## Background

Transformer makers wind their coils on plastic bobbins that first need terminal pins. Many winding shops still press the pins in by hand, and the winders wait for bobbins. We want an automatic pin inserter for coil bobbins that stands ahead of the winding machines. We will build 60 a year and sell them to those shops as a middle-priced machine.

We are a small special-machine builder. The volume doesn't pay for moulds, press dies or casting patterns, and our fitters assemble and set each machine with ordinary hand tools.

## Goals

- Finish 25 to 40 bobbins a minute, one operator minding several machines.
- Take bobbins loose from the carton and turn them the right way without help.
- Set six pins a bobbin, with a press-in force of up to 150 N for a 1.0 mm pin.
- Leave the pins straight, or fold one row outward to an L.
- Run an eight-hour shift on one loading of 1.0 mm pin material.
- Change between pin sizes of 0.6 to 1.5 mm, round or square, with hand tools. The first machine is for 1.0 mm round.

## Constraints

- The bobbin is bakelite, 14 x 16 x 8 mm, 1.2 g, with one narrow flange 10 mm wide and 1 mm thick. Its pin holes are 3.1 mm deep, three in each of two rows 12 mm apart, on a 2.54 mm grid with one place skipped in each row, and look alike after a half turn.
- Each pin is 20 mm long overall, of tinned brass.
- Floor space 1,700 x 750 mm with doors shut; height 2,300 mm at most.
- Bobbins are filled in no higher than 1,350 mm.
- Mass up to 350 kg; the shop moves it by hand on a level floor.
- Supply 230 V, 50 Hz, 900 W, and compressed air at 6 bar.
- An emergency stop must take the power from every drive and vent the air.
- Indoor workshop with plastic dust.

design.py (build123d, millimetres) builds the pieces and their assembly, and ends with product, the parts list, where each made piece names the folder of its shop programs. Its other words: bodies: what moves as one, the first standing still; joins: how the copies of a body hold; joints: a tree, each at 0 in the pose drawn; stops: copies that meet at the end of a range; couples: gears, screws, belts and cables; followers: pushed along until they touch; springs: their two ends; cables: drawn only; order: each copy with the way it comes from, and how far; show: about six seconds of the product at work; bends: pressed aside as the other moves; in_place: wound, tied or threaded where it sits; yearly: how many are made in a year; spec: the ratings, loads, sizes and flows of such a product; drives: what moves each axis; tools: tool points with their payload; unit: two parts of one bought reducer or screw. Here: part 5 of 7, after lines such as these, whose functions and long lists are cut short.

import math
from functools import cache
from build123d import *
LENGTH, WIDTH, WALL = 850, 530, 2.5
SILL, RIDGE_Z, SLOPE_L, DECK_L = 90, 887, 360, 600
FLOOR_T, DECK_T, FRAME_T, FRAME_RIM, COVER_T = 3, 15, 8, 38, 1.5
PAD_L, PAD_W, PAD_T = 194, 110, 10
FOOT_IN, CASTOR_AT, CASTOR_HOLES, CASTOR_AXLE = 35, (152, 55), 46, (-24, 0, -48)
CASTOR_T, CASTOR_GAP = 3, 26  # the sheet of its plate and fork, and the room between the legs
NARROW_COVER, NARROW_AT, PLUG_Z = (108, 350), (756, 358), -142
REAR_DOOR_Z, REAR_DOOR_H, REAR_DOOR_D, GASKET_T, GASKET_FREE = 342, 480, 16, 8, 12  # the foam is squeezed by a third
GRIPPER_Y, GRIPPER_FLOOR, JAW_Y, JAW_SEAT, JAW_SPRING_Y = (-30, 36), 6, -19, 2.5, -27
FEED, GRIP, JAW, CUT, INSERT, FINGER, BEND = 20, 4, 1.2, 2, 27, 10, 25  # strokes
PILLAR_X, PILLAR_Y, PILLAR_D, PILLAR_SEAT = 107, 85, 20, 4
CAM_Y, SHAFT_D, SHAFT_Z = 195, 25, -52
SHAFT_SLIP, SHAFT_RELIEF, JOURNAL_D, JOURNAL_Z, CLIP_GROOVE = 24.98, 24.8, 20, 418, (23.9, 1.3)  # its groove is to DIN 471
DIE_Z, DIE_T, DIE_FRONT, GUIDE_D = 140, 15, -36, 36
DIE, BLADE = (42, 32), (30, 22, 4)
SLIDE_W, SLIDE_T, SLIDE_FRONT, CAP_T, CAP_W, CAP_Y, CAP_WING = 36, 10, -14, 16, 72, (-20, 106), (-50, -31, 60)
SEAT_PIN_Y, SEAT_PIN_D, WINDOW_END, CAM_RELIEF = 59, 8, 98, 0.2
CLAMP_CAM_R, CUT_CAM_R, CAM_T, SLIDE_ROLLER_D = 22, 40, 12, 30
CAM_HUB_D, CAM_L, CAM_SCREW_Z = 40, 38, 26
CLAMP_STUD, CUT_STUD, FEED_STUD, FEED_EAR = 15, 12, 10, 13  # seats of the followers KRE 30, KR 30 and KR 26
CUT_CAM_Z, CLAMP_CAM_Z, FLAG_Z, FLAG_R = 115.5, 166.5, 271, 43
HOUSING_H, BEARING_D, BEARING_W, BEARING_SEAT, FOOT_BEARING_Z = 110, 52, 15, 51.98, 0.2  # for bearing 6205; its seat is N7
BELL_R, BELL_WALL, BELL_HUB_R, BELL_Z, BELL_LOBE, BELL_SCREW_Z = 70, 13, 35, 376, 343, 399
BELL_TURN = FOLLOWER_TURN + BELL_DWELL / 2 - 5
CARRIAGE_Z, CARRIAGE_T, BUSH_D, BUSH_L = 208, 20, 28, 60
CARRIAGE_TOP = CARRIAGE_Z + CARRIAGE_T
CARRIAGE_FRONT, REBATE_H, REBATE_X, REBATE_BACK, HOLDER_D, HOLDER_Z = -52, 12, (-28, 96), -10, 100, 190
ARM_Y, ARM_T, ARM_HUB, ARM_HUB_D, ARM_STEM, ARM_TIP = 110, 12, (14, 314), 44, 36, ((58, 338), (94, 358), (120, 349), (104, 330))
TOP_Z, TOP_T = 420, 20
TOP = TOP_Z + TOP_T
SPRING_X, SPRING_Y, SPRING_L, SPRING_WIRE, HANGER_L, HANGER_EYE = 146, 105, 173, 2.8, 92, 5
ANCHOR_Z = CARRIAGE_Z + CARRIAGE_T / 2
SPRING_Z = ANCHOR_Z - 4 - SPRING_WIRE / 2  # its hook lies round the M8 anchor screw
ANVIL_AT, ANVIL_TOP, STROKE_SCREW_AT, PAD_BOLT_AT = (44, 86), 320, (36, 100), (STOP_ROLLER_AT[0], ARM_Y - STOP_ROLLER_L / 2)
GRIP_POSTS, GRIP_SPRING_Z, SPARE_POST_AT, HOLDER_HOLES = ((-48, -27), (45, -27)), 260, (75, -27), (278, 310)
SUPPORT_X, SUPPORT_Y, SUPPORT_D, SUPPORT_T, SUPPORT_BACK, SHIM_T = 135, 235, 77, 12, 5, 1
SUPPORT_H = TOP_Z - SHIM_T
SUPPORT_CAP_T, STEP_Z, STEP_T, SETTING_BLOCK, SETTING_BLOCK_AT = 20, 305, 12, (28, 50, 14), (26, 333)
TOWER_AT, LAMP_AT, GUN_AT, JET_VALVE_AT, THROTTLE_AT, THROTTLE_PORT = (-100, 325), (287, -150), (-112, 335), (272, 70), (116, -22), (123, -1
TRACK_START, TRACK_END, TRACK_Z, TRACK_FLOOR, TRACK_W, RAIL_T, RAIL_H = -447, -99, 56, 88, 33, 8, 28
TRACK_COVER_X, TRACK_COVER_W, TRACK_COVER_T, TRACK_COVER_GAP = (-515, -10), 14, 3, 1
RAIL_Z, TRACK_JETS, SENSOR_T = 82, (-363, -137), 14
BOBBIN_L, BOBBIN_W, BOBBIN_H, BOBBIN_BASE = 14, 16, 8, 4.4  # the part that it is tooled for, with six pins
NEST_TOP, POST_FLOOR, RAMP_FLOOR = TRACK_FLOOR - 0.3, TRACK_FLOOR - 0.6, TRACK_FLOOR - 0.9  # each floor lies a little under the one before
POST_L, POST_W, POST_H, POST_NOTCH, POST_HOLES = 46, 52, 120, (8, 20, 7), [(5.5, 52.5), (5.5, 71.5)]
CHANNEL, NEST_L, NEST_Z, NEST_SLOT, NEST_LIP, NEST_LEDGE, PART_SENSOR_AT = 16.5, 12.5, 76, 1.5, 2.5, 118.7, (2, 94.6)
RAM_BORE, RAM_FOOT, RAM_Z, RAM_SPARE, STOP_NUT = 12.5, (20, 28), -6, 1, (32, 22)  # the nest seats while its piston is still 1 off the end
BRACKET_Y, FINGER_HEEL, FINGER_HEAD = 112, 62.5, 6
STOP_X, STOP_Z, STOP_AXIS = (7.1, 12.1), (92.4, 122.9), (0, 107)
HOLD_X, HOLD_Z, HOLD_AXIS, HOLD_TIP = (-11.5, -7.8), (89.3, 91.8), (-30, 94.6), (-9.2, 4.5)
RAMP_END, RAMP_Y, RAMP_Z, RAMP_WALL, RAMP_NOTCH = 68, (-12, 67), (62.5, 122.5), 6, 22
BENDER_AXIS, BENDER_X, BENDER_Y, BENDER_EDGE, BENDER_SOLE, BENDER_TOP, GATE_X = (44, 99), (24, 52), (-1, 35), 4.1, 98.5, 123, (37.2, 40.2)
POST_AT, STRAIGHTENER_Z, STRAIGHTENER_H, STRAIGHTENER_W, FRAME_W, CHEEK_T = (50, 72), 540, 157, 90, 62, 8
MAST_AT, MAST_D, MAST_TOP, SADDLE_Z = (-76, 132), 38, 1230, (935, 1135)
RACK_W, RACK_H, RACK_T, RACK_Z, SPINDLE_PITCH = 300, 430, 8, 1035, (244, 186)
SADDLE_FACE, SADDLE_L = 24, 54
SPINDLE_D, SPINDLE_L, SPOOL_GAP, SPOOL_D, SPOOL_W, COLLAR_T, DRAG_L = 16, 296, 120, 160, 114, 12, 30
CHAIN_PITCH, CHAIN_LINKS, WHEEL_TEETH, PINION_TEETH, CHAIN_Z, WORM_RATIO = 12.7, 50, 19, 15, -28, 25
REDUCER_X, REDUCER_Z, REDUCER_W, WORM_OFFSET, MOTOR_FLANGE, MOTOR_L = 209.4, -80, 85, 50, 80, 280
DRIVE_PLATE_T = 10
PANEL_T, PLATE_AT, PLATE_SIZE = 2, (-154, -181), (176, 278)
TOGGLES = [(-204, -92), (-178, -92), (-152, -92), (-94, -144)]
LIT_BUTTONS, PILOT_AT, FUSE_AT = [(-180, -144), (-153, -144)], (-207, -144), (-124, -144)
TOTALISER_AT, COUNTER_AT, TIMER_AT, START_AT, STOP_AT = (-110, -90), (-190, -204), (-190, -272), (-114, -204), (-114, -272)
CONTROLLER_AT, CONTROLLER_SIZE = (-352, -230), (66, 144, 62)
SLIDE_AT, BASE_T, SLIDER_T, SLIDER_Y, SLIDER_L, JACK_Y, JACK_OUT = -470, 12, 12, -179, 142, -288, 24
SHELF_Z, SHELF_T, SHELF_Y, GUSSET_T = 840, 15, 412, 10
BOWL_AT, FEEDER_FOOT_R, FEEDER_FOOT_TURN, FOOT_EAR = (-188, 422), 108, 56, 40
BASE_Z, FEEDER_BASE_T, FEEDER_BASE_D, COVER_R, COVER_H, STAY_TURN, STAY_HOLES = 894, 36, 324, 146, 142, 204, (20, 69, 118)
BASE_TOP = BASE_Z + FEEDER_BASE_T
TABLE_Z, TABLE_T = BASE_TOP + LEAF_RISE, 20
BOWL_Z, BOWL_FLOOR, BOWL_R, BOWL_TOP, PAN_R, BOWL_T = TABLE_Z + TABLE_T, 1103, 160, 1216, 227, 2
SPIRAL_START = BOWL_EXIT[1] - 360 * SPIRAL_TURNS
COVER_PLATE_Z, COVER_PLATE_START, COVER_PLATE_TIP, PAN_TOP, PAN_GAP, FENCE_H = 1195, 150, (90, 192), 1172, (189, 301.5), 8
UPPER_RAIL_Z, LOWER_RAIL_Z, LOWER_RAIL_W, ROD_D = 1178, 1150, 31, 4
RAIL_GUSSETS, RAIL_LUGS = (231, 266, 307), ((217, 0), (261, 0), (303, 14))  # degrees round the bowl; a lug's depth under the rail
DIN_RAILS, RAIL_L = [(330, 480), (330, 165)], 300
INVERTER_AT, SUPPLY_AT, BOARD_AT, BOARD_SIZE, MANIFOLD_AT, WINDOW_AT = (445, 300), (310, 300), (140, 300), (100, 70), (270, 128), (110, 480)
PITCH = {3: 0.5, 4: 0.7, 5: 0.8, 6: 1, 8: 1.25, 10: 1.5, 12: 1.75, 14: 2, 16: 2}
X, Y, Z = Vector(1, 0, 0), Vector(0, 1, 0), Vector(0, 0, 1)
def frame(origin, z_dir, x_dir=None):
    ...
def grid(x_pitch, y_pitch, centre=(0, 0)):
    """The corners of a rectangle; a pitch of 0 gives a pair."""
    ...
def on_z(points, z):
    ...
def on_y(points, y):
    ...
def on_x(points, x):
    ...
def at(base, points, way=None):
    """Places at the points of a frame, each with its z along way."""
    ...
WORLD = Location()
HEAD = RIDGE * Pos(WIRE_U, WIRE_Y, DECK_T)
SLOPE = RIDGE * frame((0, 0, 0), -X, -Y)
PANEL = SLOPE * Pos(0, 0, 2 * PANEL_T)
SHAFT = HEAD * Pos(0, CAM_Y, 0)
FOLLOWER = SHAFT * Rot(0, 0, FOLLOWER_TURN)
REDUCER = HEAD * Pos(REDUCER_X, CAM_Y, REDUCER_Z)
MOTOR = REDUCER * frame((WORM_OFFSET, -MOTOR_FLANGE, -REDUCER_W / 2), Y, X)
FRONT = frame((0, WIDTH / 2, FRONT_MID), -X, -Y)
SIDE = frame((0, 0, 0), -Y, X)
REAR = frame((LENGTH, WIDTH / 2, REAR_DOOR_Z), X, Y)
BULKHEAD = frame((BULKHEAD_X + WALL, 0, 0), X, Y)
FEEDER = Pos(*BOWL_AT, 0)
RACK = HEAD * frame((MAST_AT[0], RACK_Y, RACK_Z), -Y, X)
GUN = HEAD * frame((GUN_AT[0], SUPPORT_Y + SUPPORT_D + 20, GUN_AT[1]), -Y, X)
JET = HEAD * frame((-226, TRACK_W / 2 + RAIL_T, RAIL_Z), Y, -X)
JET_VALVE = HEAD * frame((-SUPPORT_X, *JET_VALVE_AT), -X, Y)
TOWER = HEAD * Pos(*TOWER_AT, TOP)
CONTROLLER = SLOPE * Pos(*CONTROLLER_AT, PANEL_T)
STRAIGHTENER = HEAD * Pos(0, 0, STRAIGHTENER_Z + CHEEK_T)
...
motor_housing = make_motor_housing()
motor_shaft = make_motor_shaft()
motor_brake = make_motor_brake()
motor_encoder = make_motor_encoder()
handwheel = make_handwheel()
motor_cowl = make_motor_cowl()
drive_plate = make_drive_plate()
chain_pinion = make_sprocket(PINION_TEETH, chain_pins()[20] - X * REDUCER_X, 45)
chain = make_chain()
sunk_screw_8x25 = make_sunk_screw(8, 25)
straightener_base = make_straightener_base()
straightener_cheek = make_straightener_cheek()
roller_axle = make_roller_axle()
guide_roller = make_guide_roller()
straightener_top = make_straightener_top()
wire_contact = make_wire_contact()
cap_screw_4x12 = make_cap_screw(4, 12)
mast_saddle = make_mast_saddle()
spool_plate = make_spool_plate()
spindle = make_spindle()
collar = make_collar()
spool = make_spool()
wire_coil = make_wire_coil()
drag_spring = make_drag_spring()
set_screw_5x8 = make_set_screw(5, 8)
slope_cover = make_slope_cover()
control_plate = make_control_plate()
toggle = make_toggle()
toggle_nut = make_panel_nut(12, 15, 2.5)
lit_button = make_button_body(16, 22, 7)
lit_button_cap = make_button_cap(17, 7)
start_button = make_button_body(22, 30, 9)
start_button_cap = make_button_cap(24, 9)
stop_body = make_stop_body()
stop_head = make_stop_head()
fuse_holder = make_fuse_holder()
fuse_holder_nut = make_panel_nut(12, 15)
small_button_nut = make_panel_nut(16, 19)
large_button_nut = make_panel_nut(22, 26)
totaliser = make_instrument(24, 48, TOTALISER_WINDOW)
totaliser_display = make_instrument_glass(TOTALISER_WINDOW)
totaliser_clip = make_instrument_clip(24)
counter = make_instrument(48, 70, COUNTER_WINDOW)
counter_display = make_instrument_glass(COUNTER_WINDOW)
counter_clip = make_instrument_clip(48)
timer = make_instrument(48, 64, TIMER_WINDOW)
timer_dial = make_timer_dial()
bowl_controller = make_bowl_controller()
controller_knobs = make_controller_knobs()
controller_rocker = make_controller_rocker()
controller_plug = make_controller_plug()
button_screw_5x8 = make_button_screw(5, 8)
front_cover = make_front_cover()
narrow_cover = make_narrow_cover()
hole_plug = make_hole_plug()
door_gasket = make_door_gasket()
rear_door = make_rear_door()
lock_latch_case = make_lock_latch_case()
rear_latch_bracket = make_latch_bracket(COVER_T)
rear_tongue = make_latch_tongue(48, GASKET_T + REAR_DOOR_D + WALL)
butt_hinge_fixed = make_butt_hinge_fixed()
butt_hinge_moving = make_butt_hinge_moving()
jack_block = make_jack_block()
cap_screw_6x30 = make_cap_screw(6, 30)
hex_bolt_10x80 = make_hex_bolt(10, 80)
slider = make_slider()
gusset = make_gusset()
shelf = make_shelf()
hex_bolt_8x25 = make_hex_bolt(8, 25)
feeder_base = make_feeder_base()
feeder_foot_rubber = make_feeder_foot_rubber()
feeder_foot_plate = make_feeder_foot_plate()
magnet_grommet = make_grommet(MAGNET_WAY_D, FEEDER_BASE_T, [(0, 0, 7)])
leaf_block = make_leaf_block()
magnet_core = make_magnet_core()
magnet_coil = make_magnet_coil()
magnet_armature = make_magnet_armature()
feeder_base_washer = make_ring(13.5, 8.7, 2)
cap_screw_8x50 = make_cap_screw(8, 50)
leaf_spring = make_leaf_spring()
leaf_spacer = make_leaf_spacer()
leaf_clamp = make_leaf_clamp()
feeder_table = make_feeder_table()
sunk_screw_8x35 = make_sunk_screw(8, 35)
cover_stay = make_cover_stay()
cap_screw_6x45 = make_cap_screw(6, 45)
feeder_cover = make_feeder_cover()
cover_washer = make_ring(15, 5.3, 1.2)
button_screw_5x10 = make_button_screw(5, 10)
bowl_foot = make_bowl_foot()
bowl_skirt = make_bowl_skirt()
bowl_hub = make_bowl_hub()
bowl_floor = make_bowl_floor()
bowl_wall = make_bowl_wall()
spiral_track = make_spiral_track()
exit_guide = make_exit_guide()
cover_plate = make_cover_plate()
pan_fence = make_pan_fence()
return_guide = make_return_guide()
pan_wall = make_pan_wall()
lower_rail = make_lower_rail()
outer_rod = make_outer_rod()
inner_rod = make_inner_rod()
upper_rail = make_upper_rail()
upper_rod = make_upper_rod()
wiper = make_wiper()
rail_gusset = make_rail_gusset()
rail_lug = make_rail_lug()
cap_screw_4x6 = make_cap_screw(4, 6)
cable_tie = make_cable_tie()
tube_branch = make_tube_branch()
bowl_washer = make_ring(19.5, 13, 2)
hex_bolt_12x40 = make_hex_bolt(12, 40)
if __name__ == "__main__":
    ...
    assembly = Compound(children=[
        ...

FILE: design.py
        LATCHES[0] * latch_case,  # Side latch-1
        LATCHES[0] * latch_spindle,  # Side latch spindle-1
        LATCHES[0] * side_latch_bracket,  # Side latch bracket-1
        *[place * cap_screw_4x8 for latch in LATCHES for place in at(latch, on_z(grid(0, 56), -18), -Z)],  # Latch screw
        LATCHES[0] * side_tongue,  # Side tongue-1
        LATCHES[0] * frame((0, 0, -26), -Z) * button_screw_4x8,  # Tongue screw-1
        *[place * nut_m16 for place in at(WORLD, on_z(FEET, SILL - PAD_T), -Z)],  # Foot lock nut
        *[place * levelling_foot for place in at(WORLD, on_z(FEET, 0))],  # Levelling foot
        *[place * castor_plate for place in CASTOR_PLACES],  # Castor plate
        *[place * castor_fork for place in CASTOR_PLACES],  # Castor fork
        *[place * castor_wheel for place in CASTOR_AXLES],  # Castor wheel
        *[place * button_screw_6x10 for place in [p for place in CASTOR_PLACES for p in at(place, on_z(grid(CASTOR_HOLES, CASTOR_HOLES), -CASTOR_T), -Z)]],  # Castor screw
        SLOPE * slide_base,  # Slide base-1
        *[place * slide_base_washer for place in at(SLOPE, on_z(BASE_SCREWS, -WALL), -Z) + at(SLOPE, on_z(SLIDER_SCREWS, BASE_T + SLIDER_T)) + at(HEAD, on_z(DRIVE_POSTS, REDUCER_Z), -Z)],  # Slot washer
        *[place * cap_screw_8x16 for place in at(SLOPE, on_z(BASE_SCREWS, -WALL - 1.6), -Z)],  # Slide base screw
        BULKHEAD * Pos(*WINDOW_AT, 0) * edge_trim,  # Edge trim-1
        BULKHEAD * Pos(*SUPPLY_AT, 0) * power_supply,  # Power supply-1
        *[place * cap_screw_3x6 for place in at(BULKHEAD, on_z(SUPPLY_SCREWS, -WALL), -Z) + at(BULKHEAD, on_z(BOARD_SCREWS, 11.6))],  # Bulkhead screw
        BULKHEAD * Pos(*INVERTER_AT, 0) * inverter,  # Inverter-1
        MANIFOLD * manifold,  # Valve manifold-1
        *[place * cap_screw_4x25 for place in at(MANIFOLD, on_z(grid(124, 0), 20))],  # Manifold screw
        DUMP_VALVE * jet_valve,  # Dump valve-1
        *[place * cap_screw_4x10 for place in at(DUMP_VALVE, on_z(grid(36, 0), 5))],  # Dump valve screw
        FAR_GLAND * far_wall_grommet,  # Far wall grommet-1
        *[place * din_rail for place in at(BULKHEAD, on_z(DIN_RAILS, 0))],  # DIN rail
        *[place * button_screw_4x6 for place in at(BULKHEAD, on_z(DIN_SCREWS, 1))],  # Rail screw
        BULKHEAD * Pos(*DIN_RAILS[0], 0) * Pos(108, 0, 0) * breaker,  # Breaker-1
        BULKHEAD * Pos(*DIN_RAILS[0], 0) * Pos(62, 0, 0) * contactor,  # Contactor-1
        BULKHEAD * Pos(*DIN_RAILS[0], 0) * Pos(-66, 0, 0) * plc,  # PLC-1
        BULKHEAD * Pos(*DIN_RAILS[1], 0) * Pos(0, 0, 0) * terminals,  # Terminals-1
        *[place * relay for place in at(BULKHEAD * Pos(*DIN_RAILS[0], 0), [(12, 0, 0), (29, 0, 0)])],  # Relay
        *[place * standoff for place in at(BULKHEAD, on_z(BOARD_SCREWS, 0))],  # Board standoff
        BULKHEAD * Pos(*BOARD_AT, 10) * valve_board,  # Valve board-1
        INLET * mains_inlet,  # Mains inlet-1
        *[place * cap_screw_3x8 for place in at(INLET, on_z(grid(40, 0), 3))],  # Inlet screw
        REGULATOR * regulator,  # Air regulator-1
        *[place * cap_screw_5x8 for place in at(REGULATOR, on_z(grid(60, 0), 3))],  # Regulator screw
        HEAD * deck,  # Deck-1
        HEAD * Pos(*DECK_WAYS[0], 0) * sensor_grommet,  # Sensor grommet-1
        HEAD * Pos(*DECK_WAYS[1], 0) * track_grommet,  # Track grommet-1
        SHAFT * bearing_housing,  # Bearing housing-1
        SHAFT * Pos(0, 0, FOOT_BEARING_Z) * foot_bearing_outer,  # Foot bearing outer-1
        SHAFT * Pos(0, 0, FOOT_BEARING_Z) * foot_bearing_inner,  # Foot bearing inner-1
        SHAFT * Pos(0, 0, FOOT_BEARING_Z - 1.2) * circlip,  # Shaft circlip-1
        SHAFT * Pos(0, 0, HOUSING_H - BEARING_W) * foot_bearing_outer,  # Lower bearing outer-1
        SHAFT * Pos(0, 0, HOUSING_H - BEARING_W) * foot_bearing_inner,  # Lower bearing inner-1
        *[place * dowel_6x24 for place in at(SHAFT, on_z(HOUSING_DOWELS, -12)) + at(HEAD, on_z(POST_DOWELS, -DECK_T))],  # Deck dowel
        *[place * cap_screw_8x25 for place in at(SHAFT, on_z(HOUSING_SCREWS, 12))],  # Housing screw
        *[place * drive_post for place in at(HEAD, on_z(DRIVE_POSTS, REDUCER_Z + DRIVE_PLATE_T))],  # Drive post
        *[place * sunk_screw_8x30 for place in at(HEAD, on_z(DRIVE_POSTS, -0.04))],  # Drive post screw
        HEAD * nest_post,  # Nest post-1
        *[place * sunk_screw_6x25 for place in at(HEAD, on_z(POST_SCREWS, 0.08 - DECK_T), -Z)],  # Nest post screw
        RAM_CYLINDER * ram_cylinder,  # Ram cylinder-1
        RAM_CYLINDER * Pos(0, 0, RAM_SPARE) * ram_rod,  # Ram rod-1
        *[place * cylinder_switch for place in SWITCHES[:2]],  # Ram switch
        RAM_CYLINDER * Pos(0, 0, -INSERT - STOP_NUT[1]) * ram_stop_nut,  # Ram stop nut-1
        RAM_CYLINDER * frame((0, 0, -INSERT - STOP_NUT[1]), -Z) * ram_lock_nut,  # Ram lock nut-1
        SENSOR_BOX * sensor_box,  # Sensor box-1
        *[place * cap_screw_4x20 for place in at(SENSOR_BOX, on_z(grid(0, 60), 11.5)) + at(TRACK_SENSOR, on_z(grid(20, 0), SENSOR_T - 4.5))],  # Sensor screw
        *[place * cap_screw_6x80 for place in at(RAM_CYLINDER, on_z(RAM_SCREWS, 5), -Z)],  # Ram cylinder screw
        HEAD * Pos(0, 0, RAM_Z + 16) * stud_10x30,  # Ram stud-1
        HEAD * Pos(0, 0, RAM_Z) * ram,  # Ram-1
        HEAD * Pos(0, 0, NEST_Z) * nest,  # Nest-1
        HEAD * Pos(0, 0, NEST_TOP - 3.5) * cap_screw_3x16,  # Nest screw-1
        BRACKET * cylinder_bracket,  # Cylinder bracket-1
        BENDER_CYLINDER * bender_cylinder,  # Bender cylinder-1
        BENDER_CYLINDER * Pos(0, 0, BEND) * bender_rod,  # Bender rod-1
        SWITCHES[4] * cylinder_switch,  # Bender switch-1
        STOP_CYLINDER * stop_cylinder,  # Stop cylinder-1
        STOP_CYLINDER * Pos(0, 0, FINGER) * stop_rod,  # Stop rod-1
        SWITCHES[3] * cylinder_switch,  # Finger switch-1
        HOLD_CYLINDER * stop_cylinder,  # Hold cylinder-1
        HOLD_CYLINDER * stop_rod,  # Hold rod-1
        SWITCHES[2] * cylinder_switch,  # Finger switch-2
        *[place * cap_screw_5x75 for place in at(HEAD, on_y(BENDER_SCREWS, RAMP_Y[1] + CYLINDERS[32][1]), Y)],  # Bender cylinder screw
        *[place * cap_screw_4x16 for place in at(BRACKET, on_z(FINGER_SCREWS, 0), -Z)],  # Finger cylinder screw
        HEAD * bender,  # Bender-1
        HEAD * frame((BENDER_AXIS[0], BENDER_Y[1] + 12.5, BENDER_AXIS[1]), Y) * stud_8x22,  # Bender stud-1
        HEAD * Pos(0, -FINGER, 0) * finger,  # Stop finger-1
        HEAD * hold_finger,  # Hold finger-1
        HEAD * frame((STOP_AXIS[0], FINGER_HEEL - FINGER_HEAD - FINGER, STOP_AXIS[1]), -Y) * cap_screw_3x12,  # Finger screw-1
        HEAD * frame((HOLD_AXIS[0], FINGER_HEEL - FINGER_HEAD, HOLD_AXIS[1]), -Y) * cap_screw_3x12,  # Finger screw-2
        *[place * cap_screw_6x25 for place in at(HEAD, on_z(BRACKET_SCREWS, -DECK_T), -Z)],  # Bracket screw
        HEAD * exit_ramp,  # Exit ramp-1
        *[place * cap_screw_6x16 for place in at(HEAD, on_x(RAMP_SCREWS, POST_L / 2 + 10), X)],  # Ramp screw
        HEAD * track_foot,  # Track foot-1
        *[place * cap_screw_8x25 for place in at(HEAD, on_z(FOOT_SCREWS, -DECK_T), -Z)],  # Track foot screw
        HEAD * frame((0, -18, 0), -Y, X) * track_riser,  # Track riser-1
        HEAD * track_saddle,  # Track saddle-1
        *[place * riser_washer for place in at(HEAD, on_y(RISER_SCREWS, -24), -Y) + at(SIDE_PLATE, on_z(SIDE_PLATE_SCREWS, 3))],  # Riser washer
        *[place * cap_screw_6x16 for place in at(HEAD, on_y(RISER_SCREWS, -25.6), -Y)],  # Riser screw
        HEAD * entry_block,  # Entry block-1
        HEAD * track_bed,  # Track bed-1
        *[place * cap_screw_5x35 for place in at(HEAD, on_z(BED_SCREWS + ENTRY_SCREWS, TRACK_FLOOR - 5.5))],  # Track screw
        *[place * track_rail for place in RAILS],  # Track rail
        *[place * cap_screw_5x16 for place in [place * Pos(x, 0, RAIL_T - 5.5) for place in RAILS for x, z in RAIL_SCREWS]],  # Track rail screw
        SIDE_PLATE * track_side_plate,  # Track side plate-1
        HEAD * Pos(0, 0, TRACK_FLOOR + BOBBIN_H + TRACK_COVER_GAP) * track_cover,  # Track cover-1
        *[place * cap_screw_6x12 for place in at(SIDE_PLATE, on_z(SIDE_PLATE_SCREWS, 4.6))],  # Side plate screw
        JET * jet_stem,  # Jet stem-1
        JET * frame(Vector(0, 20, 5) + JET_WAY * 82, JET_WAY) * jet_nozzle,  # Jet nozzle-1
        JET * Pos(0, 0, 5) * cap_screw_6x12,  # Jet screw-1
        *[place * track_jet for place in JET_BLOCKS],  # Track jet
        *[place * cap_screw_3x14 for place in [place * Pos(8, 0, 8) for place in JET_BLOCKS]],  # Track jet screw
        TRACK_SENSOR * track_sensor,  # Track sensor-1

        PART_SENSOR * part_sensor,  # Part sensor-1
        HEAD * chute_stand,  # Chute stand-1
        CHUTE * chute,  # Chute-1
        *[place * cap_screw_5x10 for place in at(HEAD, on_z(STAND_SCREWS, 2))],  # Chute screw
        SHAFT * camshaft,  # Camshaft-1
        SHAFT * Pos(0, 0, HOUSING_H) * lower_sleeve,  # Lower sleeve-1
        SHAFT * Pos(0, 0, KEYS[1][0]) * plate_cam_key,  # Plate cam key-1
        SHAFT * Pos(0, 0, CUT_CAM_Z) * cutter_cam,  # Cutter cam-1
        SHAFT * frame((0, -SHAFT_SLIP / 2 - 8, CUT_CAM_Z + CAM_SCREW_Z), -Y) * set_screw_6x8,  # Plate cam screw-1
        HEAD * Pos(0, 0, DIE_Z) * die_plate,  # Die plate-1
        HEAD * Pos(0, 0, DIE_Z) * die,  # Die-1
        HEAD * Pos(0, 0, DIE_Z - BLADE[2]) * blade,  # Blade-1
        *[place * dowel_6x40 for place in at(HEAD, on_z(CAP_DOWELS, DIE_Z + DIE_T / 2 - 20))],  # Cap dowel
        HEAD * Pos(0, SEAT_PIN_Y, DIE_Z - 15) * spring_seat_pin,  # Spring seat pin-1
        ON_DIE_PLATE * clamp_slide,  # Clamp slide-1
        *[slide * place * wire_jaw for slide in (ON_DIE_PLATE, IN_GRIPPER) for place in JAW_PLACES],  # Wire jaw
        CLAMP_ROLLER * Pos(0, 0, -1) * clamp_roller_shim,  # Clamp roller shim-1
        CLAMP_ROLLER * clamp_roller,  # Clamp roller-1
        CLAMP_ROLLER * Pos(0, 0, -SLIDE_T - 2) * slide_roller_shim,  # Follower shim-1
        CLAMP_ROLLER * frame((0, 0, -SLIDE_T - 2), -Z, X) * slide_roller_nut,  # Follower nut-1
        HEAD * Pos(0, 0, DIE_Z - SLIDE_T) * cutter_slide,  # Cutter slide-1
        HEAD * frame((0, SEAT_PIN_Y + SEAT_PIN_D / 2, CLAMP_MID), Y) * slide_spring,  # Clamp spring-1
        HEAD * frame((0, SEAT_PIN_Y + SEAT_PIN_D / 2, CUTTER_MID), Y) * slide_spring,  # Cutter spring-1
        ON_DIE_PLATE * clamp_cap,  # Clamp cap-1
        HEAD * Location((0, 0, DIE_Z), (0, 180, 0)) * cutter_cap,  # Cutter cap-1
        *[place * cap_screw_6x20 for place in at(HEAD, on_z(CLAMP_CAP_SCREWS, DIE_Z + DIE_T + CAP_T - 6.5)) + at(HEAD, on_z(CUT_CAP_SCREWS, DIE_Z - CAP_T + 6.5), -Z)],  # Slide cap screw
        CUT_ROLLER * Pos(0, 0, -1) * slide_roller_shim,  # Follower shim-2
        CUT_ROLLER * Pos(0, 0, -SLIDE_T - 2) * slide_roller_shim,  # Follower shim-3
        CUT_ROLLER * frame((0, 0, -SLIDE_T - 2), -Z, X) * slide_roller_nut,  # Follower nut-2
        CUT_ROLLER * cutter_roller,  # Cutter roller-1
        HEAD * Pos(*THROTTLE_AT, DIE_Z + DIE_T) * throttle,  # Blow throttle-1
        HEAD * Pos(*THROTTLE_AT, DIE_Z + DIE_T + 6.5) * cap_screw_5x16,  # Throttle screw-1
        *[place * pillar for place in at(HEAD, on_z(PILLARS, DIE_Z + DIE_T - PILLAR_SEAT))],  # Pillar
        *[place * pillar_foot for place in at(HEAD, on_z(PILLARS, 0))],  # Pillar foot
        *[place * pillar_washer for place in at(HEAD, on_z(PILLARS, -DECK_T), -Z)],  # Pillar washer
        *[place * cap_screw_12x190 for place in at(HEAD, on_z(PILLARS, -DECK_T - 2.5), -Z)],  # Pillar screw
        SHAFT * Pos(0, 0, CUT_CAM_Z + CAM_L) * middle_sleeve,  # Middle sleeve-1
        SHAFT * Pos(0, 0, KEYS[2][0]) * plate_cam_key,  # Plate cam key-2
        SHAFT * Pos(0, 0, CLAMP_CAM_Z) * clamp_cam,  # Clamp cam-1
        SHAFT * frame((0, -SHAFT_SLIP / 2 - 8, CLAMP_CAM_Z + CAM_SCREW_Z), -Y) * set_screw_6x8,  # Plate cam screw-2
        SHAFT * Pos(0, 0, CLAMP_CAM_Z + CAM_L) * long_sleeve,  # Long sleeve-1
        SHAFT * Pos(0, 0, FLAG_Z) * timing_flag,  # Timing flag-1
        SHAFT * frame((0, -SHAFT_SLIP / 2 - 10, FLAG_Z + CAM_T / 2), -Y) * set_screw_6x10,  # Hub screw-1
        SHAFT * Pos(0, 0, FLAG_Z + CAM_T) * upper_sleeve,  # Upper sleeve-1
        HEAD * Pos(0, 0, CARRIAGE_Z) * carriage,  # Carriage-1
        *[place * guide_bush for place in at(HEAD, on_z(PILLARS, CARRIAGE_Z - 10))],  # Carriage bush
        FOLLOWER * Pos(0, 0, CARRIAGE_TOP) * roller_block,  # Roller block-1
        STOP_ARM * stop_arm,  # Stop arm-1
        STOP_ROLLER * Pos(0, 0, 0.1) * stop_roller,  # Stop roller-1
        STOP_ROLLER * stop_roller_pin,  # Stop roller pin-1
        STOP_ROLLER * frame((0, 0, 6.5 - ARM_T), -Z) * cap_screw_6x16,  # Stop roller screw-1
        *[place * cap_screw_6x35 for place in at(HEAD, on_z(ARM_SCREWS, CARRIAGE_Z), -Z)],  # Stop arm screw
        ON_CARRIAGE * Pos(*ANVIL_AT, 0) * anvil,  # Anvil-1
        *[place * cap_screw_8x35 for place in at(HEAD, on_z([*BLOCK_HOLES, ANVIL_AT], CARRIAGE_Z), -Z)],  # Carriage screw
        FEED_ROLLER * feed_roller,  # Feed roller-1
        FEED_ROLLER * frame((0, 0, -FEED_EAR), -Z) * feed_roller_nut,  # Feed roller nut-1
        HEAD * Pos(0, 0, HOLDER_Z) * guide_holder,  # Guide holder-1
        *[place * cap_screw_6x30 for place in at(HEAD, on_z(HOLDER_SCREWS, HOLDER_Z + 7.5), -Z)],  # Holder screw
        HEAD * Pos(0, 0, HOLDER_Z) * wire_guide,  # Wire guide-1
        *[place * cap_screw_4x16 for place in at(HEAD, on_z(GUIDE_SCREWS, HOLDER_Z - 9), -Z)],  # Guide screw
        ON_CARRIAGE * gripper_base,  # Gripper base-1
        *[place * dowel_6x30 for place in at(ON_CARRIAGE, on_z(GRIPPER_DOWELS, -9))],  # Gripper dowel
        IN_GRIPPER * gripper_jaw,  # Gripper jaw-1
        IN_GRIPPER * frame((0, JAW_SPRING_Y, SLIDE_T / 2), Y) * jaw_spring,  # Jaw spring-1
        IN_GRIPPER * gripper_slide,  # Gripper slide-1
        IN_GRIPPER * Pos(0, 0, SLIDE_T + 0.05) * gripper_cap,  # Gripper cap-1
        *[place * cap_screw_5x30 for place in at(IN_GRIPPER, on_z(GRIPPER_SCREWS, SLIDE_T + 5.05))],  # Gripper screw
        ON_CARRIAGE * flat_cylinder_body,  # Gripper cylinder-1
        ON_CARRIAGE * flat_cylinder_rod,  # Gripper rod-1
        *[place * cap_screw_4x25 for place in at(ON_CARRIAGE, on_z(GRIP_CYLINDER_SCREWS, 17.5)) + at(HEAD, on_z(VALVE_PLATE_SCREWS, CARRIAGE_Z + 4.5), -Z)],  # Gripper mount screw
        VALVE_PLATE * valve_plate,  # Valve plate-1
        ON_CARRIAGE * gripper_valve,  # Gripper valve-1
        *[place * cap_screw_4x16 for place in at(VALVE_PLATE, on_z(VALVE_SCREWS, 0), -Z) + at(JET_VALVE, on_z(grid(36, 0), 5))],  # Valve screw
        ON_CARRIAGE * Pos(*GRIP_POSTS[0], 0) * nut_m5,  # Post nut-1
        IN_GRIPPER * Pos(*GRIP_POSTS[1], SLIDE_T) * nut_m5,  # Post nut-2
        HEAD * Pos(*GRIP_POSTS[0], GRIP_SPRING_Z + 5) * cap_screw_5x50,  # Fixed spring post-1
        HEAD * Pos(*GRIP_POSTS[1], GRIP_SPRING_Z + 5) * cap_screw_5x30,  # Short spring post-1
        ON_CARRIAGE * Pos(*SPARE_POST_AT, 0) * nut_m5,  # Post nut-3
        ON_CARRIAGE * Pos(*SPARE_POST_AT, 22) * cap_screw_5x30,  # Short spring post-2
        HEAD * frame(GRIP_HOOKS[0], X, Y) * gripper_spring,  # Gripper spring-1
        *[place * nut_m8 for place in [HEAD * frame((side * 125, SPRING_Y, ANCHOR_Z), X * side) for side in (-1, 1)] + at(HEAD, on_z(SPRINGS, TOP_Z), -Z) + at(HEAD, on_z(SPRINGS, TOP))],  # Anchor nut
        *[place * cap_screw_8x45 for place in [HEAD * frame((side * (SPRING_X + 13), SPRING_Y, ANCHOR_Z), X * side) for side in (-1, 1)]],  # Spring anchor
        SHAFT * Pos(0, 0, KEYS[3][0]) * bell_cam_key,  # Bell cam key-1
        SHAFT * Location((0, 0, BELL_Z), (0, 0, BELL_TURN)) * bell_cam,  # Bell cam-1
        SHAFT * frame((0, -SHAFT_SLIP / 2 - 25, BELL_SCREW_Z), -Y) * cap_screw_8x25,  # Bell cam screw-1
        HEAD * support_foot,  # Support foot-1
        *[place * support_cheek for place in [HEAD * frame((x, 0, 0), X, Y) for x in (-SUPPORT_X, SUPPORT_X - SUPPORT_T)]],  # Support cheek
        HEAD * frame((0, SUPPORT_Y + SUPPORT_D, 0), -Y, X) * support_back,  # Support back-1
        SUPPORT_STEP * support_step,  # Support step-1
        SUPPORT_STEP * Pos(*SETTING_BLOCK_AT, STEP_T) * setting_block,  # Setting block-1
        SUPPORT_STEP * Pos(*SETTING_BLOCK_AT, STEP_T + SETTING_BLOCK[2] - 8.5) * cap_screw_8x16,  # Setting block screw-1
        HEAD * Pos(0, 0, SUPPORT_H - SUPPORT_CAP_T) * support_cap,  # Support cap-1
        HOME_SWITCH * home_switch,  # Home switch-1
        *[place * home_switch_nut for place in at(HOME_SWITCH, [(0, 0, 0)]) + at(HOME_SWITCH, [(0, 0, -SUPPORT_BACK)], -Z)],  # Home switch nut
        *[place * cap_screw_10x25 for place in at(HEAD, on_z(SUPPORT_SCREWS, -DECK_T), -Z)],  # Support screw
        HEAD * Pos(0, 0, SUPPORT_H) * support_shim,  # Support shim-1
        HEAD * Pos(0, 0, TOP_Z) * top_plate,  # Top plate-1
        HEAD * Pos(*PAD_BOLT_AT, TOP) * nut_m14,  # Pad lock nut-1
        PAD_BOLT * pad_bolt,  # Pad bolt-1
        PAD_BOLT * bolt_pad,  # Bolt pad-1
        SHAFT * Pos(0, 0, JOURNAL_Z) * top_bearing_shim,  # Top bearing shim-1
        SHAFT * Pos(0, 0, TOP_Z) * top_bearing_outer,  # Top bearing outer-1
        SHAFT * Pos(0, 0, TOP_Z) * top_bearing_inner,  # Top bearing inner-1
        *[place * straightener_post for place in at(HEAD, on_z(POSTS, TOP))],  # Straightener post
        *[place * cap_screw_8x35 for place in at(HEAD, on_z(POSTS, TOP_Z), -Z)],  # Straightener post screw
        HEAD * Pos(*MAST_AT, TOP) * mast,  # Mast-1
        HEAD * frame((*MAST_AT, TOP_Z), -Z) * mast_washer,  # Mast washer-1
        HEAD * frame((*MAST_AT, TOP_Z - 3), -Z) * cap_screw_16x50,  # Mast screw-1
        HEAD * Pos(*MAST_AT, TOP) * mast_socket,  # Mast socket-1
        HEAD * frame((MAST_AT[0], MAST_AT[1] + MAST_D / 2 + 10, TOP + 13), Y) * set_screw_8x10,  # Mast socket screw-1
        *[place * cap_screw_8x25 for place in at(HEAD, on_z(TOP_SCREWS, TOP - 8.5))],  # Top plate screw
        *[place * stud_12x70 for place in at(HEAD, on_z(PILLARS, TOP + 30))],  # Pillar stud
        *[place * pillar_nut for place in at(HEAD, on_z(PILLARS, TOP))],  # Pillar nut
        HEAD * Pos(*STROKE_SCREW_AT, TOP) * nut_m10,  # Stroke lock nut-1
        HEAD * Pos(*STROKE_SCREW_AT, ANVIL_TOP + FEED + 150) * stroke_screw,  # Stroke screw-1
        *[place * spring_hanger for place in at(HEAD, on_z(SPRINGS, HANGER_Z))],  # Spring hanger
        *[place * carriage_spring for place in [HEAD * frame((x, y, SPRING_Z), Z, Y) for x, y in SPRINGS]],  # Carriage spring
        JET_VALVE * jet_valve,  # Jet valve-1
        GUN * blow_gun,  # Blow gun-1
        GUN * gun_nozzle,  # Gun nozzle-1
        GUN * Rot(180, 0, 0) * cap_screw_5x25,  # Gun screw-1
        TOWER * tower_base,  # Tower base-1
        TOWER * Pos(0, 0, 166) * tower_lens,  # Green lens-1
        TOWER * Pos(0, 0, 230) * tower_lens,  # Red lens-1
        TOWER * Pos(0, 0, 294) * tower_cap,  # Tower cap-1
        HEAD * Pos(*LAMP_AT, 0) * work_lamp,  # Work lamp-1
        *[place * cap_screw_5x25 for place in at(HEAD, on_z(LAMP_SCREWS, -DECK_T), -Z)],  # Lamp screw
        SHAFT * Pos(0, 0, KEYS[0][0]) * sprocket_key,  # Sprocket key-1
        SHAFT * Pos(0, 0, CHAIN_Z) * chain_wheel,  # Chain wheel-1
        SHAFT * frame((0, -SHAFT_SLIP / 2 - 12, CHAIN_Z - 16), -Y) * set_screw_6x12,  # Chain wheel screw-1
        REDUCER * reducer_case,  # Reducer case-1
        REDUCER * reducer_output,  # Reducer output-1
        MOTOR * worm,  # Worm-1
        MOTOR * motor_housing,  # Motor stator-1
        MOTOR * motor_shaft,  # Motor rotor-1
        MOTOR * motor_brake,  # Motor brake-1
        MOTOR * motor_encoder,  # Motor encoder-1
        MOTOR * handwheel,  # Motor handwheel-1
        MOTOR * motor_cowl,  # Motor cowl-1
        REDUCER * drive_plate,  # Drive plate-1
        *[place * cap_screw_8x20 for place in at(REDUCER, on_z(REDUCER_SCREWS, DRIVE_PLATE_T))],  # Reducer screw
        SHAFT * Pos(REDUCER_X, 0, CHAIN_Z) * chain_pinion,  # Chain pinion-1
        SHAFT * frame((REDUCER_X, -SHAFT_D / 2 - 10, CHAIN_Z - 16), -Y) * set_screw_6x10,  # Hub screw-2
        *[place * cap_screw_8x25 for place in at(HEAD, on_z(DRIVE_POSTS, REDUCER_Z - 1.6), -Z)],  # Drive plate screw
        SHAFT * Pos(0, 0, CHAIN_Z) * chain,  # Chain-1
        *[place * sunk_screw_8x25 for place in at(HEAD, on_z(DECK_SCREWS, -0.04))],  # Deck screw
        STRAIGHTENER * Pos(0, 0, -CHEEK_T) * straightener_base,  # Straightener base-1
        CHEEKS[1] * straightener_cheek,  # Far cheek-1
        *[place * roller_axle for place in at(STRAIGHTENER, on_y(ROLLS, STRAIGHTENER_W / 2), -Y)],  # Roller axle
        *[place * guide_roller for place in [place for y in WIRE_LANES[::-1] for place in at(STRAIGHTENER, on_y(ROLLS, y), -Y)]],  # Guide roller
        CHEEKS[0] * straightener_cheek,  # Near cheek-1
        STRAIGHTENER * Pos(0, 0, STRAIGHTENER_H) * straightener_top,  # Straightener top-1
        *[place * cap_screw_4x16 for place in at(STRAIGHTENER, on_z(FRAME_SCREWS, STRAIGHTENER_H + 6)) + at(STRAIGHTENER, on_z(FRAME_SCREWS, -CHEEK_T), -Z) + at(CHEEKS[1], on_z(ROLLS, 0), -Z) + at(CHEEKS[0], on_z(ROLLS, CHEEK_T))],  # Straightener screw
        WIRE_CONTACT * wire_contact,  # Wire contact-1
        WIRE_CONTACT * Pos(0, 0, 6) * cap_screw_4x12,  # Wire contact screw-1
        *[cheek * frame((x + 2 + 25, z, CHEEK_T / 2), X) * cap_screw_4x25 for cheek in CHEEKS for x, z in SET_ROLLS if x > 0],  # Roller jack screw
        *[cheek * frame((x - 2 - 35, z, CHEEK_T / 2), -X) * cap_screw_4x35 for cheek in CHEEKS for x, z in SET_ROLLS if x < 0],  # Uphill jack screw
        *[place * cap_screw_6x20 for place in at(STRAIGHTENER, on_z(POSTS, 0))],  # Straightener base screw
        *[place * mast_saddle for place in at(HEAD, [(*MAST_AT, z) for z in SADDLE_Z])],  # Mast saddle
        *[place * cap_screw_8x25 for place in at(HEAD, [(MAST_AT[0], MAST_AT[1] + SADDLE_L - SADDLE_FACE, z) for z in SADDLE_Z], Y)],  # Saddle lock screw
        RACK * spool_plate,  # Spool plate-1
        *[place * cap_screw_8x25 for place in at(RACK, on_z(SADDLE_SCREWS, 0))],  # Saddle screw
        *[place * spindle for place in SPINDLES],  # Spindle
        *[place * cap_screw_8x25 for place in [place * frame((0, 0, -RACK_T), -Z) for place in SPINDLES]],  # Spindle screw
        *[place * collar for place in COLLARS[:6]],  # Root collar
        *[place * collar for place in COLLARS[6:12]],  # Inner collar
        *[place * spool for place in SPOOLS],  # Spool
        *[place * wire_coil for place in SPOOLS],  # Wire coil
        *[place * mast_washer for place in [place * Pos(0, 0, SPOOL_W) for place in SPOOLS]],  # Drag washer
        *[place * drag_spring for place in [place * Pos(0, 0, SPOOL_W + 3) for place in SPOOLS]],  # Drag spring
        *[place * collar for place in COLLARS[12:]],  # Outer collar
        *[place * set_screw_5x8 for place in [place * frame((16, 0, COLLAR_T / 2), X) for place in COLLARS]],  # Collar screw
        SLOPE * slope_cover,  # Slope cover-1
        *[place * clinch_nut_m4 for place in at(SLOPE, on_z(PLATE_SCREWS, 0), -Z)],  # Control plate nut
        PANEL * control_plate,  # Control plate-1
        *[place * button_screw_4x6 for place in at(PANEL, on_z(PLATE_SCREWS, 0))],  # Control plate screw
        *[place * toggle for place in at(PANEL, on_z(TOGGLES, 0))],  # Toggle switch
        *[place * toggle_nut for place in at(PANEL, on_z(TOGGLES, 0))],  # Toggle nut
        *[place * lit_button for place in at(PANEL, on_z(LIT_BUTTONS, 0))],  # Lit button
        *[place * lit_button_cap for place in at(PANEL, on_z(LIT_BUTTONS, 0))],  # Lit button cap
        PANEL * Pos(*PILOT_AT, 0) * lit_button,  # Pilot lamp-1
        PANEL * Pos(*PILOT_AT, 0) * lit_button_cap,  # Pilot lamp cap-1
        PANEL * Pos(*START_AT, 0) * start_button,  # Start button-1
        PANEL * Pos(*START_AT, 0) * start_button_cap,  # Start button cap-1
        PANEL * Pos(*STOP_AT, 0) * stop_body,  # Stop button-1
        PANEL * Pos(*STOP_AT, 0) * stop_head,  # Stop button head-1
        PANEL * Pos(*FUSE_AT, 0) * fuse_holder,  # Fuse holder-1
        *[place * fuse_holder_nut for place in at(PANEL, [(*FUSE_AT, -PANEL_T)], -Z)],  # Fuse holder nut
        *[place * small_button_nut for place in at(PANEL, on_z([*LIT_BUTTONS, PILOT_AT], -PANEL_T), -Z)],  # Small button nut
        *[place * large_button_nut for place in at(PANEL, on_z([START_AT, STOP_AT], -PANEL_T), -Z)],  # Large button nut
        PANEL * Pos(*TOTALISER_AT, 0) * totaliser,  # Totaliser-1
        PANEL * Pos(*TOTALISER_AT, 0) * totaliser_display,  # Totaliser display-1
        PANEL * Pos(*TOTALISER_AT, 0) * totaliser_clip,  # Totaliser clip-1
        PANEL * Pos(*COUNTER_AT, 0) * counter,  # Counter-1
        PANEL * Pos(*COUNTER_AT, 0) * counter_display,  # Counter display-1
        PANEL * Pos(*COUNTER_AT, 0) * counter_clip,  # Instrument clip-1
        PANEL * Pos(*TIMER_AT, 0) * timer,  # Timer-1
        PANEL * Pos(*TIMER_AT, 0) * timer_dial,  # Timer dial-1
        PANEL * Pos(*TIMER_AT, 0) * counter_clip,  # Instrument clip-2
        CONTROLLER * bowl_controller,  # Bowl controller-1
        *[place * controller_knobs for place in at(CONTROLLER, on_z(CONTROLLER_KNOBS, CONTROLLER_SIZE[2]))],  # Controller knob
        CONTROLLER * Pos(*CONTROLLER_ROCKER, CONTROLLER_SIZE[2]) * controller_rocker,  # Controller switch-1
        CONTROLLER_PLUG * controller_plug,  # Controller plug-1
        *[place * cap_screw_4x8 for place in at(SLOPE, on_z(CONTROLLER_SCREWS, 0), -Z) + at(BULKHEAD, on_z(INVERTER_SCREWS, 3))],  # Controller screw
        *[place * button_screw_5x8 for place in at(SLOPE, on_z(SLOPE_SCREWS, PANEL_T)) + at(FRONT, on_z(FRONT_SCREWS, COVER_T)) + at(NARROW, on_z(NARROW_SCREWS, COVER_T))],  # Cover screw
        FRONT * front_cover,  # Front cover-1
        NARROW * narrow_cover,  # Narrow cover-1
        NARROW * Pos(0, PLUG_Z, COVER_T) * hole_plug,  # Hole plug-1
        REAR * door_gasket,  # Door gasket-1
        REAR * Pos(0, 0, GASKET_T) * rear_door,  # Rear door-1
        LATCHES[1] * lock_latch_case,  # Rear latch-1
        LATCHES[1] * latch_spindle,  # Rear latch spindle-1

        LATCHES[1] * rear_latch_bracket,  # Rear latch bracket-1
        LATCHES[1] * rear_tongue,  # Rear tongue-1
        LATCHES[1] * frame((0, 0, -26), -Z) * button_screw_4x8,  # Tongue screw-2
        *[place * butt_hinge_fixed for place in REAR_HINGES],  # Rear hinge
        *[place * butt_hinge_moving for place in REAR_HINGES],  # Rear hinge leaf
        *[place * button_screw_4x8 for place in at(SIDE, on_z(HINGE_SCREWS, 2))],  # Hinge screw
        SLOPE * Pos(0, 0, BASE_T) * jack_block,  # Jack block-1
        *[place * cap_screw_6x30 for place in at(SLOPE, on_z(JACK_SCREWS, BASE_T + 24))],  # Jack block screw
        SLOPE * frame((SLIDE_AT, JACK_Y - 8, JACK_OUT), -Y) * nut_m10,  # Jack lock nut-1
        SLOPE * frame((SLIDE_AT, SLIDER_Y - SLIDER_L / 2 - 80, JACK_OUT), -Y) * hex_bolt_10x80,  # Jack bolt-1
        SLOPE * Pos(0, 0, BASE_T) * slider,  # Slider-1
        *[place * gusset for place in [SIDE * Pos(0, 0, -y) for y in GUSSET_Y]],  # Gusset
        Pos(0, SHELF_Y, SHELF_Z) * shelf,  # Shelf-1
        *[place * hex_bolt_8x25 for place in at(SLOPE, on_z(SLIDER_SCREWS, BASE_T + SLIDER_T + 1.6))],  # Slider screw
        FEEDER * Pos(0, 0, BASE_Z) * feeder_base,  # Feeder base-1
        *[place * feeder_foot_rubber for place in FEEDER_FEET],  # Feeder mount
        *[place * feeder_foot_plate for place in FEEDER_FEET],  # Mount plate
        FEEDER * frame((*MAGNET_WAY, BASE_Z), -Z) * magnet_grommet,  # Magnet grommet-1
        FEEDER_EARTH * Pos(0, 0, 0.8) * cap_screw_5x10,  # Feeder earth screw-1
        *[place * leaf_block for place in LEAF_ENDS[:3]],  # Lower leaf block
        FEEDER * Pos(0, 0, BASE_TOP) * magnet_core,  # Magnet core-1
        FEEDER * Pos(0, 0, BASE_TOP) * magnet_coil,  # Magnet coil-1
        FEEDER * Pos(0, 0, TABLE_Z) * magnet_armature,  # Magnet armature-1
        *[place * cap_screw_8x50 for place in at(FEEDER, on_z(LEAF_BLOCK_SCREWS + MAGNET_SCREWS, BASE_Z - 2), -Z)],  # Feeder base screw
        *[place * leaf_spring for place in LEAF_PLACES],  # Leaf spring
        *[place * leaf_spacer for place in SPACER_PLACES],  # Leaf spacer
        *[place * leaf_clamp for place in LEAF_CLAMPS[:3]],  # Lower leaf clamp
        *[place * feeder_base_washer for place in LEAF_WASHERS + at(FEEDER, on_z(LEAF_BLOCK_SCREWS + MAGNET_SCREWS, BASE_Z), -Z)],  # Feeder washer
        *[place * Pos(0, 0, 2) * cap_screw_8x25 for place in LEAF_WASHERS],  # Leaf bolt
        *[place * leaf_block for place in LEAF_ENDS[3:]],  # Upper leaf block
        *[place * leaf_clamp for place in LEAF_CLAMPS[3:]],  # Upper leaf clamp
        FEEDER * Pos(0, 0, TABLE_Z) * feeder_table,  # Feeder table-1
        *[place * sunk_screw_8x35 for place in at(FEEDER, on_z(TABLE_BLOCK_SCREWS + ARMATURE_SCREWS, BOWL_Z - 0.04))],  # Table screw
        *[place * cover_stay for place in STAYS],  # Cover stay
        *[place * cap_screw_6x45 for place in [place * frame((0, 0, -FEEDER_BASE_T), -Z) for place in STAYS]],  # Stay screw
        FEEDER * Pos(0, 0, BASE_TOP) * feeder_cover,  # Feeder cover-1
        *[place * cover_washer for place in COVER_SCREWS],  # Cover washer
        *[place * button_screw_5x10 for place in [place * Pos(0, 0, 1.2) for place in COVER_SCREWS]],  # Feeder cover screw
        FEEDER * Pos(0, 0, BOWL_Z) * bowl_foot,  # Bowl foot-1
        FEEDER * Pos(0, 0, BOWL_Z) * bowl_skirt,  # Bowl skirt-1
        *[place * bowl_hub for place in at(FEEDER, on_z(BOWL_BOLTS, BOWL_Z + 4))],  # Bowl hub
        FEEDER * Pos(0, 0, BOWL_FLOOR) * bowl_floor,  # Bowl floor-1
        FEEDER * Pos(0, 0, BOWL_FLOOR) * bowl_wall,  # Bowl wall-1
        FEEDER * Location((0, 0, BOWL_FLOOR + BOWL_T / 2), (0, 0, SPIRAL_START)) * spiral_track,  # Spiral track-1
        GUIDES[0] * exit_guide,  # Exit guide-1
        FEEDER * Pos(0, 0, COVER_PLATE_Z) * COVER_TILT * cover_plate,  # Cover plate-1
        GUIDES[1] * return_guide,  # Return guide-1
        FEEDER * Pos(0, 0, BOWL_FLOOR) * pan_wall,  # Pan wall-1
        FEEDER * Pos(0, 0, LOWER_RAIL_Z) * lower_rail,  # Lower rail-1
        FEEDER * Pos(0, 0, LOWER_RAIL_Z) * outer_rod,  # Outer rod-1
        FEEDER * Pos(0, 0, LOWER_RAIL_Z) * inner_rod,  # Inner rod-1
        FEEDER * frame((0, LOWER_RAIL_W - PAN_R, LOWER_RAIL_Z), -Y, X) * pan_fence,  # Pan fence-1
        WIPER * wiper,  # Wiper-1
        *[place * rail_lug for place in LUGS],  # Rail lug
        LUGS[1] * Pos(0, -6, 8) * cap_screw_4x6,  # Rail lug screw-1
        *[FEEDER * Rot(0, 0, angle) * frame((BOWL_R + BOWL_T, 0, UPPER_RAIL_Z), -Y, X) * rail_gusset for angle in RAIL_GUSSETS],  # Rail gusset
        FEEDER * Pos(0, 0, UPPER_RAIL_Z) * upper_rail,  # Upper rail-1
        FEEDER * Pos(0, 0, UPPER_RAIL_Z + BOWL_T + ROD_D / 2) * upper_rod,  # Upper rod-1
        *[place * bowl_washer for place in at(FEEDER, on_z(BOWL_BOLTS, BOWL_FLOOR + BOWL_T))],  # Bowl washer
        *[place * hex_bolt_12x40 for place in at(FEEDER, on_z(BOWL_BOLTS, BOWL_FLOOR + BOWL_T + 2))],  # Bowl bolt
        *[place * cap_screw_6x16 for place in [place * Pos(FOOT_EAR, 0, 5) for place in FEEDER_FEET]],  # Mount screw
        *[place * bobbin for place in [HEAD * Pos(0, 0, NEST_TOP), *WAITING, *CLIMBING]],  # Bobbin
        *[place * cable_tie for place in TIES],  # Cable tie
        TUBE_BRANCH * tube_branch,  # Tube branch-1
    ])


# ---------------------------------------------------------------- the product

WHITE, CREAM, BLUE, GREEN = "#efeeea paint", "#deddcb paint", "#1c93b8 paint", "#0a7560 paint"
GEARED_MOTOR = "worm reducer size 50, 25:1, with brake motor frame 80, 0.55 kW 230 V 2.7 A 1400 rpm, hand release, handwheel and 24 V encoder"
RAM_UNIT = "compact air cylinder 50 x 30, double-acting, through rod with M16 x 1.5 tail, with two 24 V switches"
BENDER_UNIT = "compact air cylinder 32 x 25, double-acting, ISO 21287, with a 24 V switch"
FINGER_UNIT = "compact air cylinder 12 x 10, double-acting, with a 24 V switch"
CASTOR_UNIT = "low heavy-duty swivel castor 63 with polyamide wheel and plate 62 x 62, 200 kg"


def made(folder, material, finish, **more):
    return {"folder": folder, "material": material, "finish": finish, **more}


def plated(name):
    return {"bought": name, "finish": "nickel"}


def unit(name, finish, material, grams, threads=None, **more):
    return {"bought": name, "finish": finish, "material": material, "grams": grams, **({"threads": threads} if threads else {}), **more}


def threads(d, points, length, way=-Z, male=False, pitch=None):
    return [{"male": male, "d": d, "pitch": pitch or PITCH[d], "from": list(p), "to": list(Vector(p) + way * length)} for p in points]


def cylinder_threads(bore):
    side, length, pitch, hole = CYLINDERS[bore][:4]
    return threads(hole, on_z(grid(pitch, pitch), 0), 2 * hole, Z)


def rod_thread(bore):
    side, length, pitch, hole, d, shoulder, thread, deep = CYLINDERS[bore]
    return threads(thread, [(0, 0, length + shoulder)], deep)


def copies(name, count, first=1):
    return [f"{name}-{k}" for k in range(first, first + count)]


def put(names, way, travel):
    return {"put": names, "from": list(way), "travel": travel}


def lead_in(names, *moves):
    """The moves are given from its place outward."""
    return {"put": names, "path": [list(move) for move in moves]}
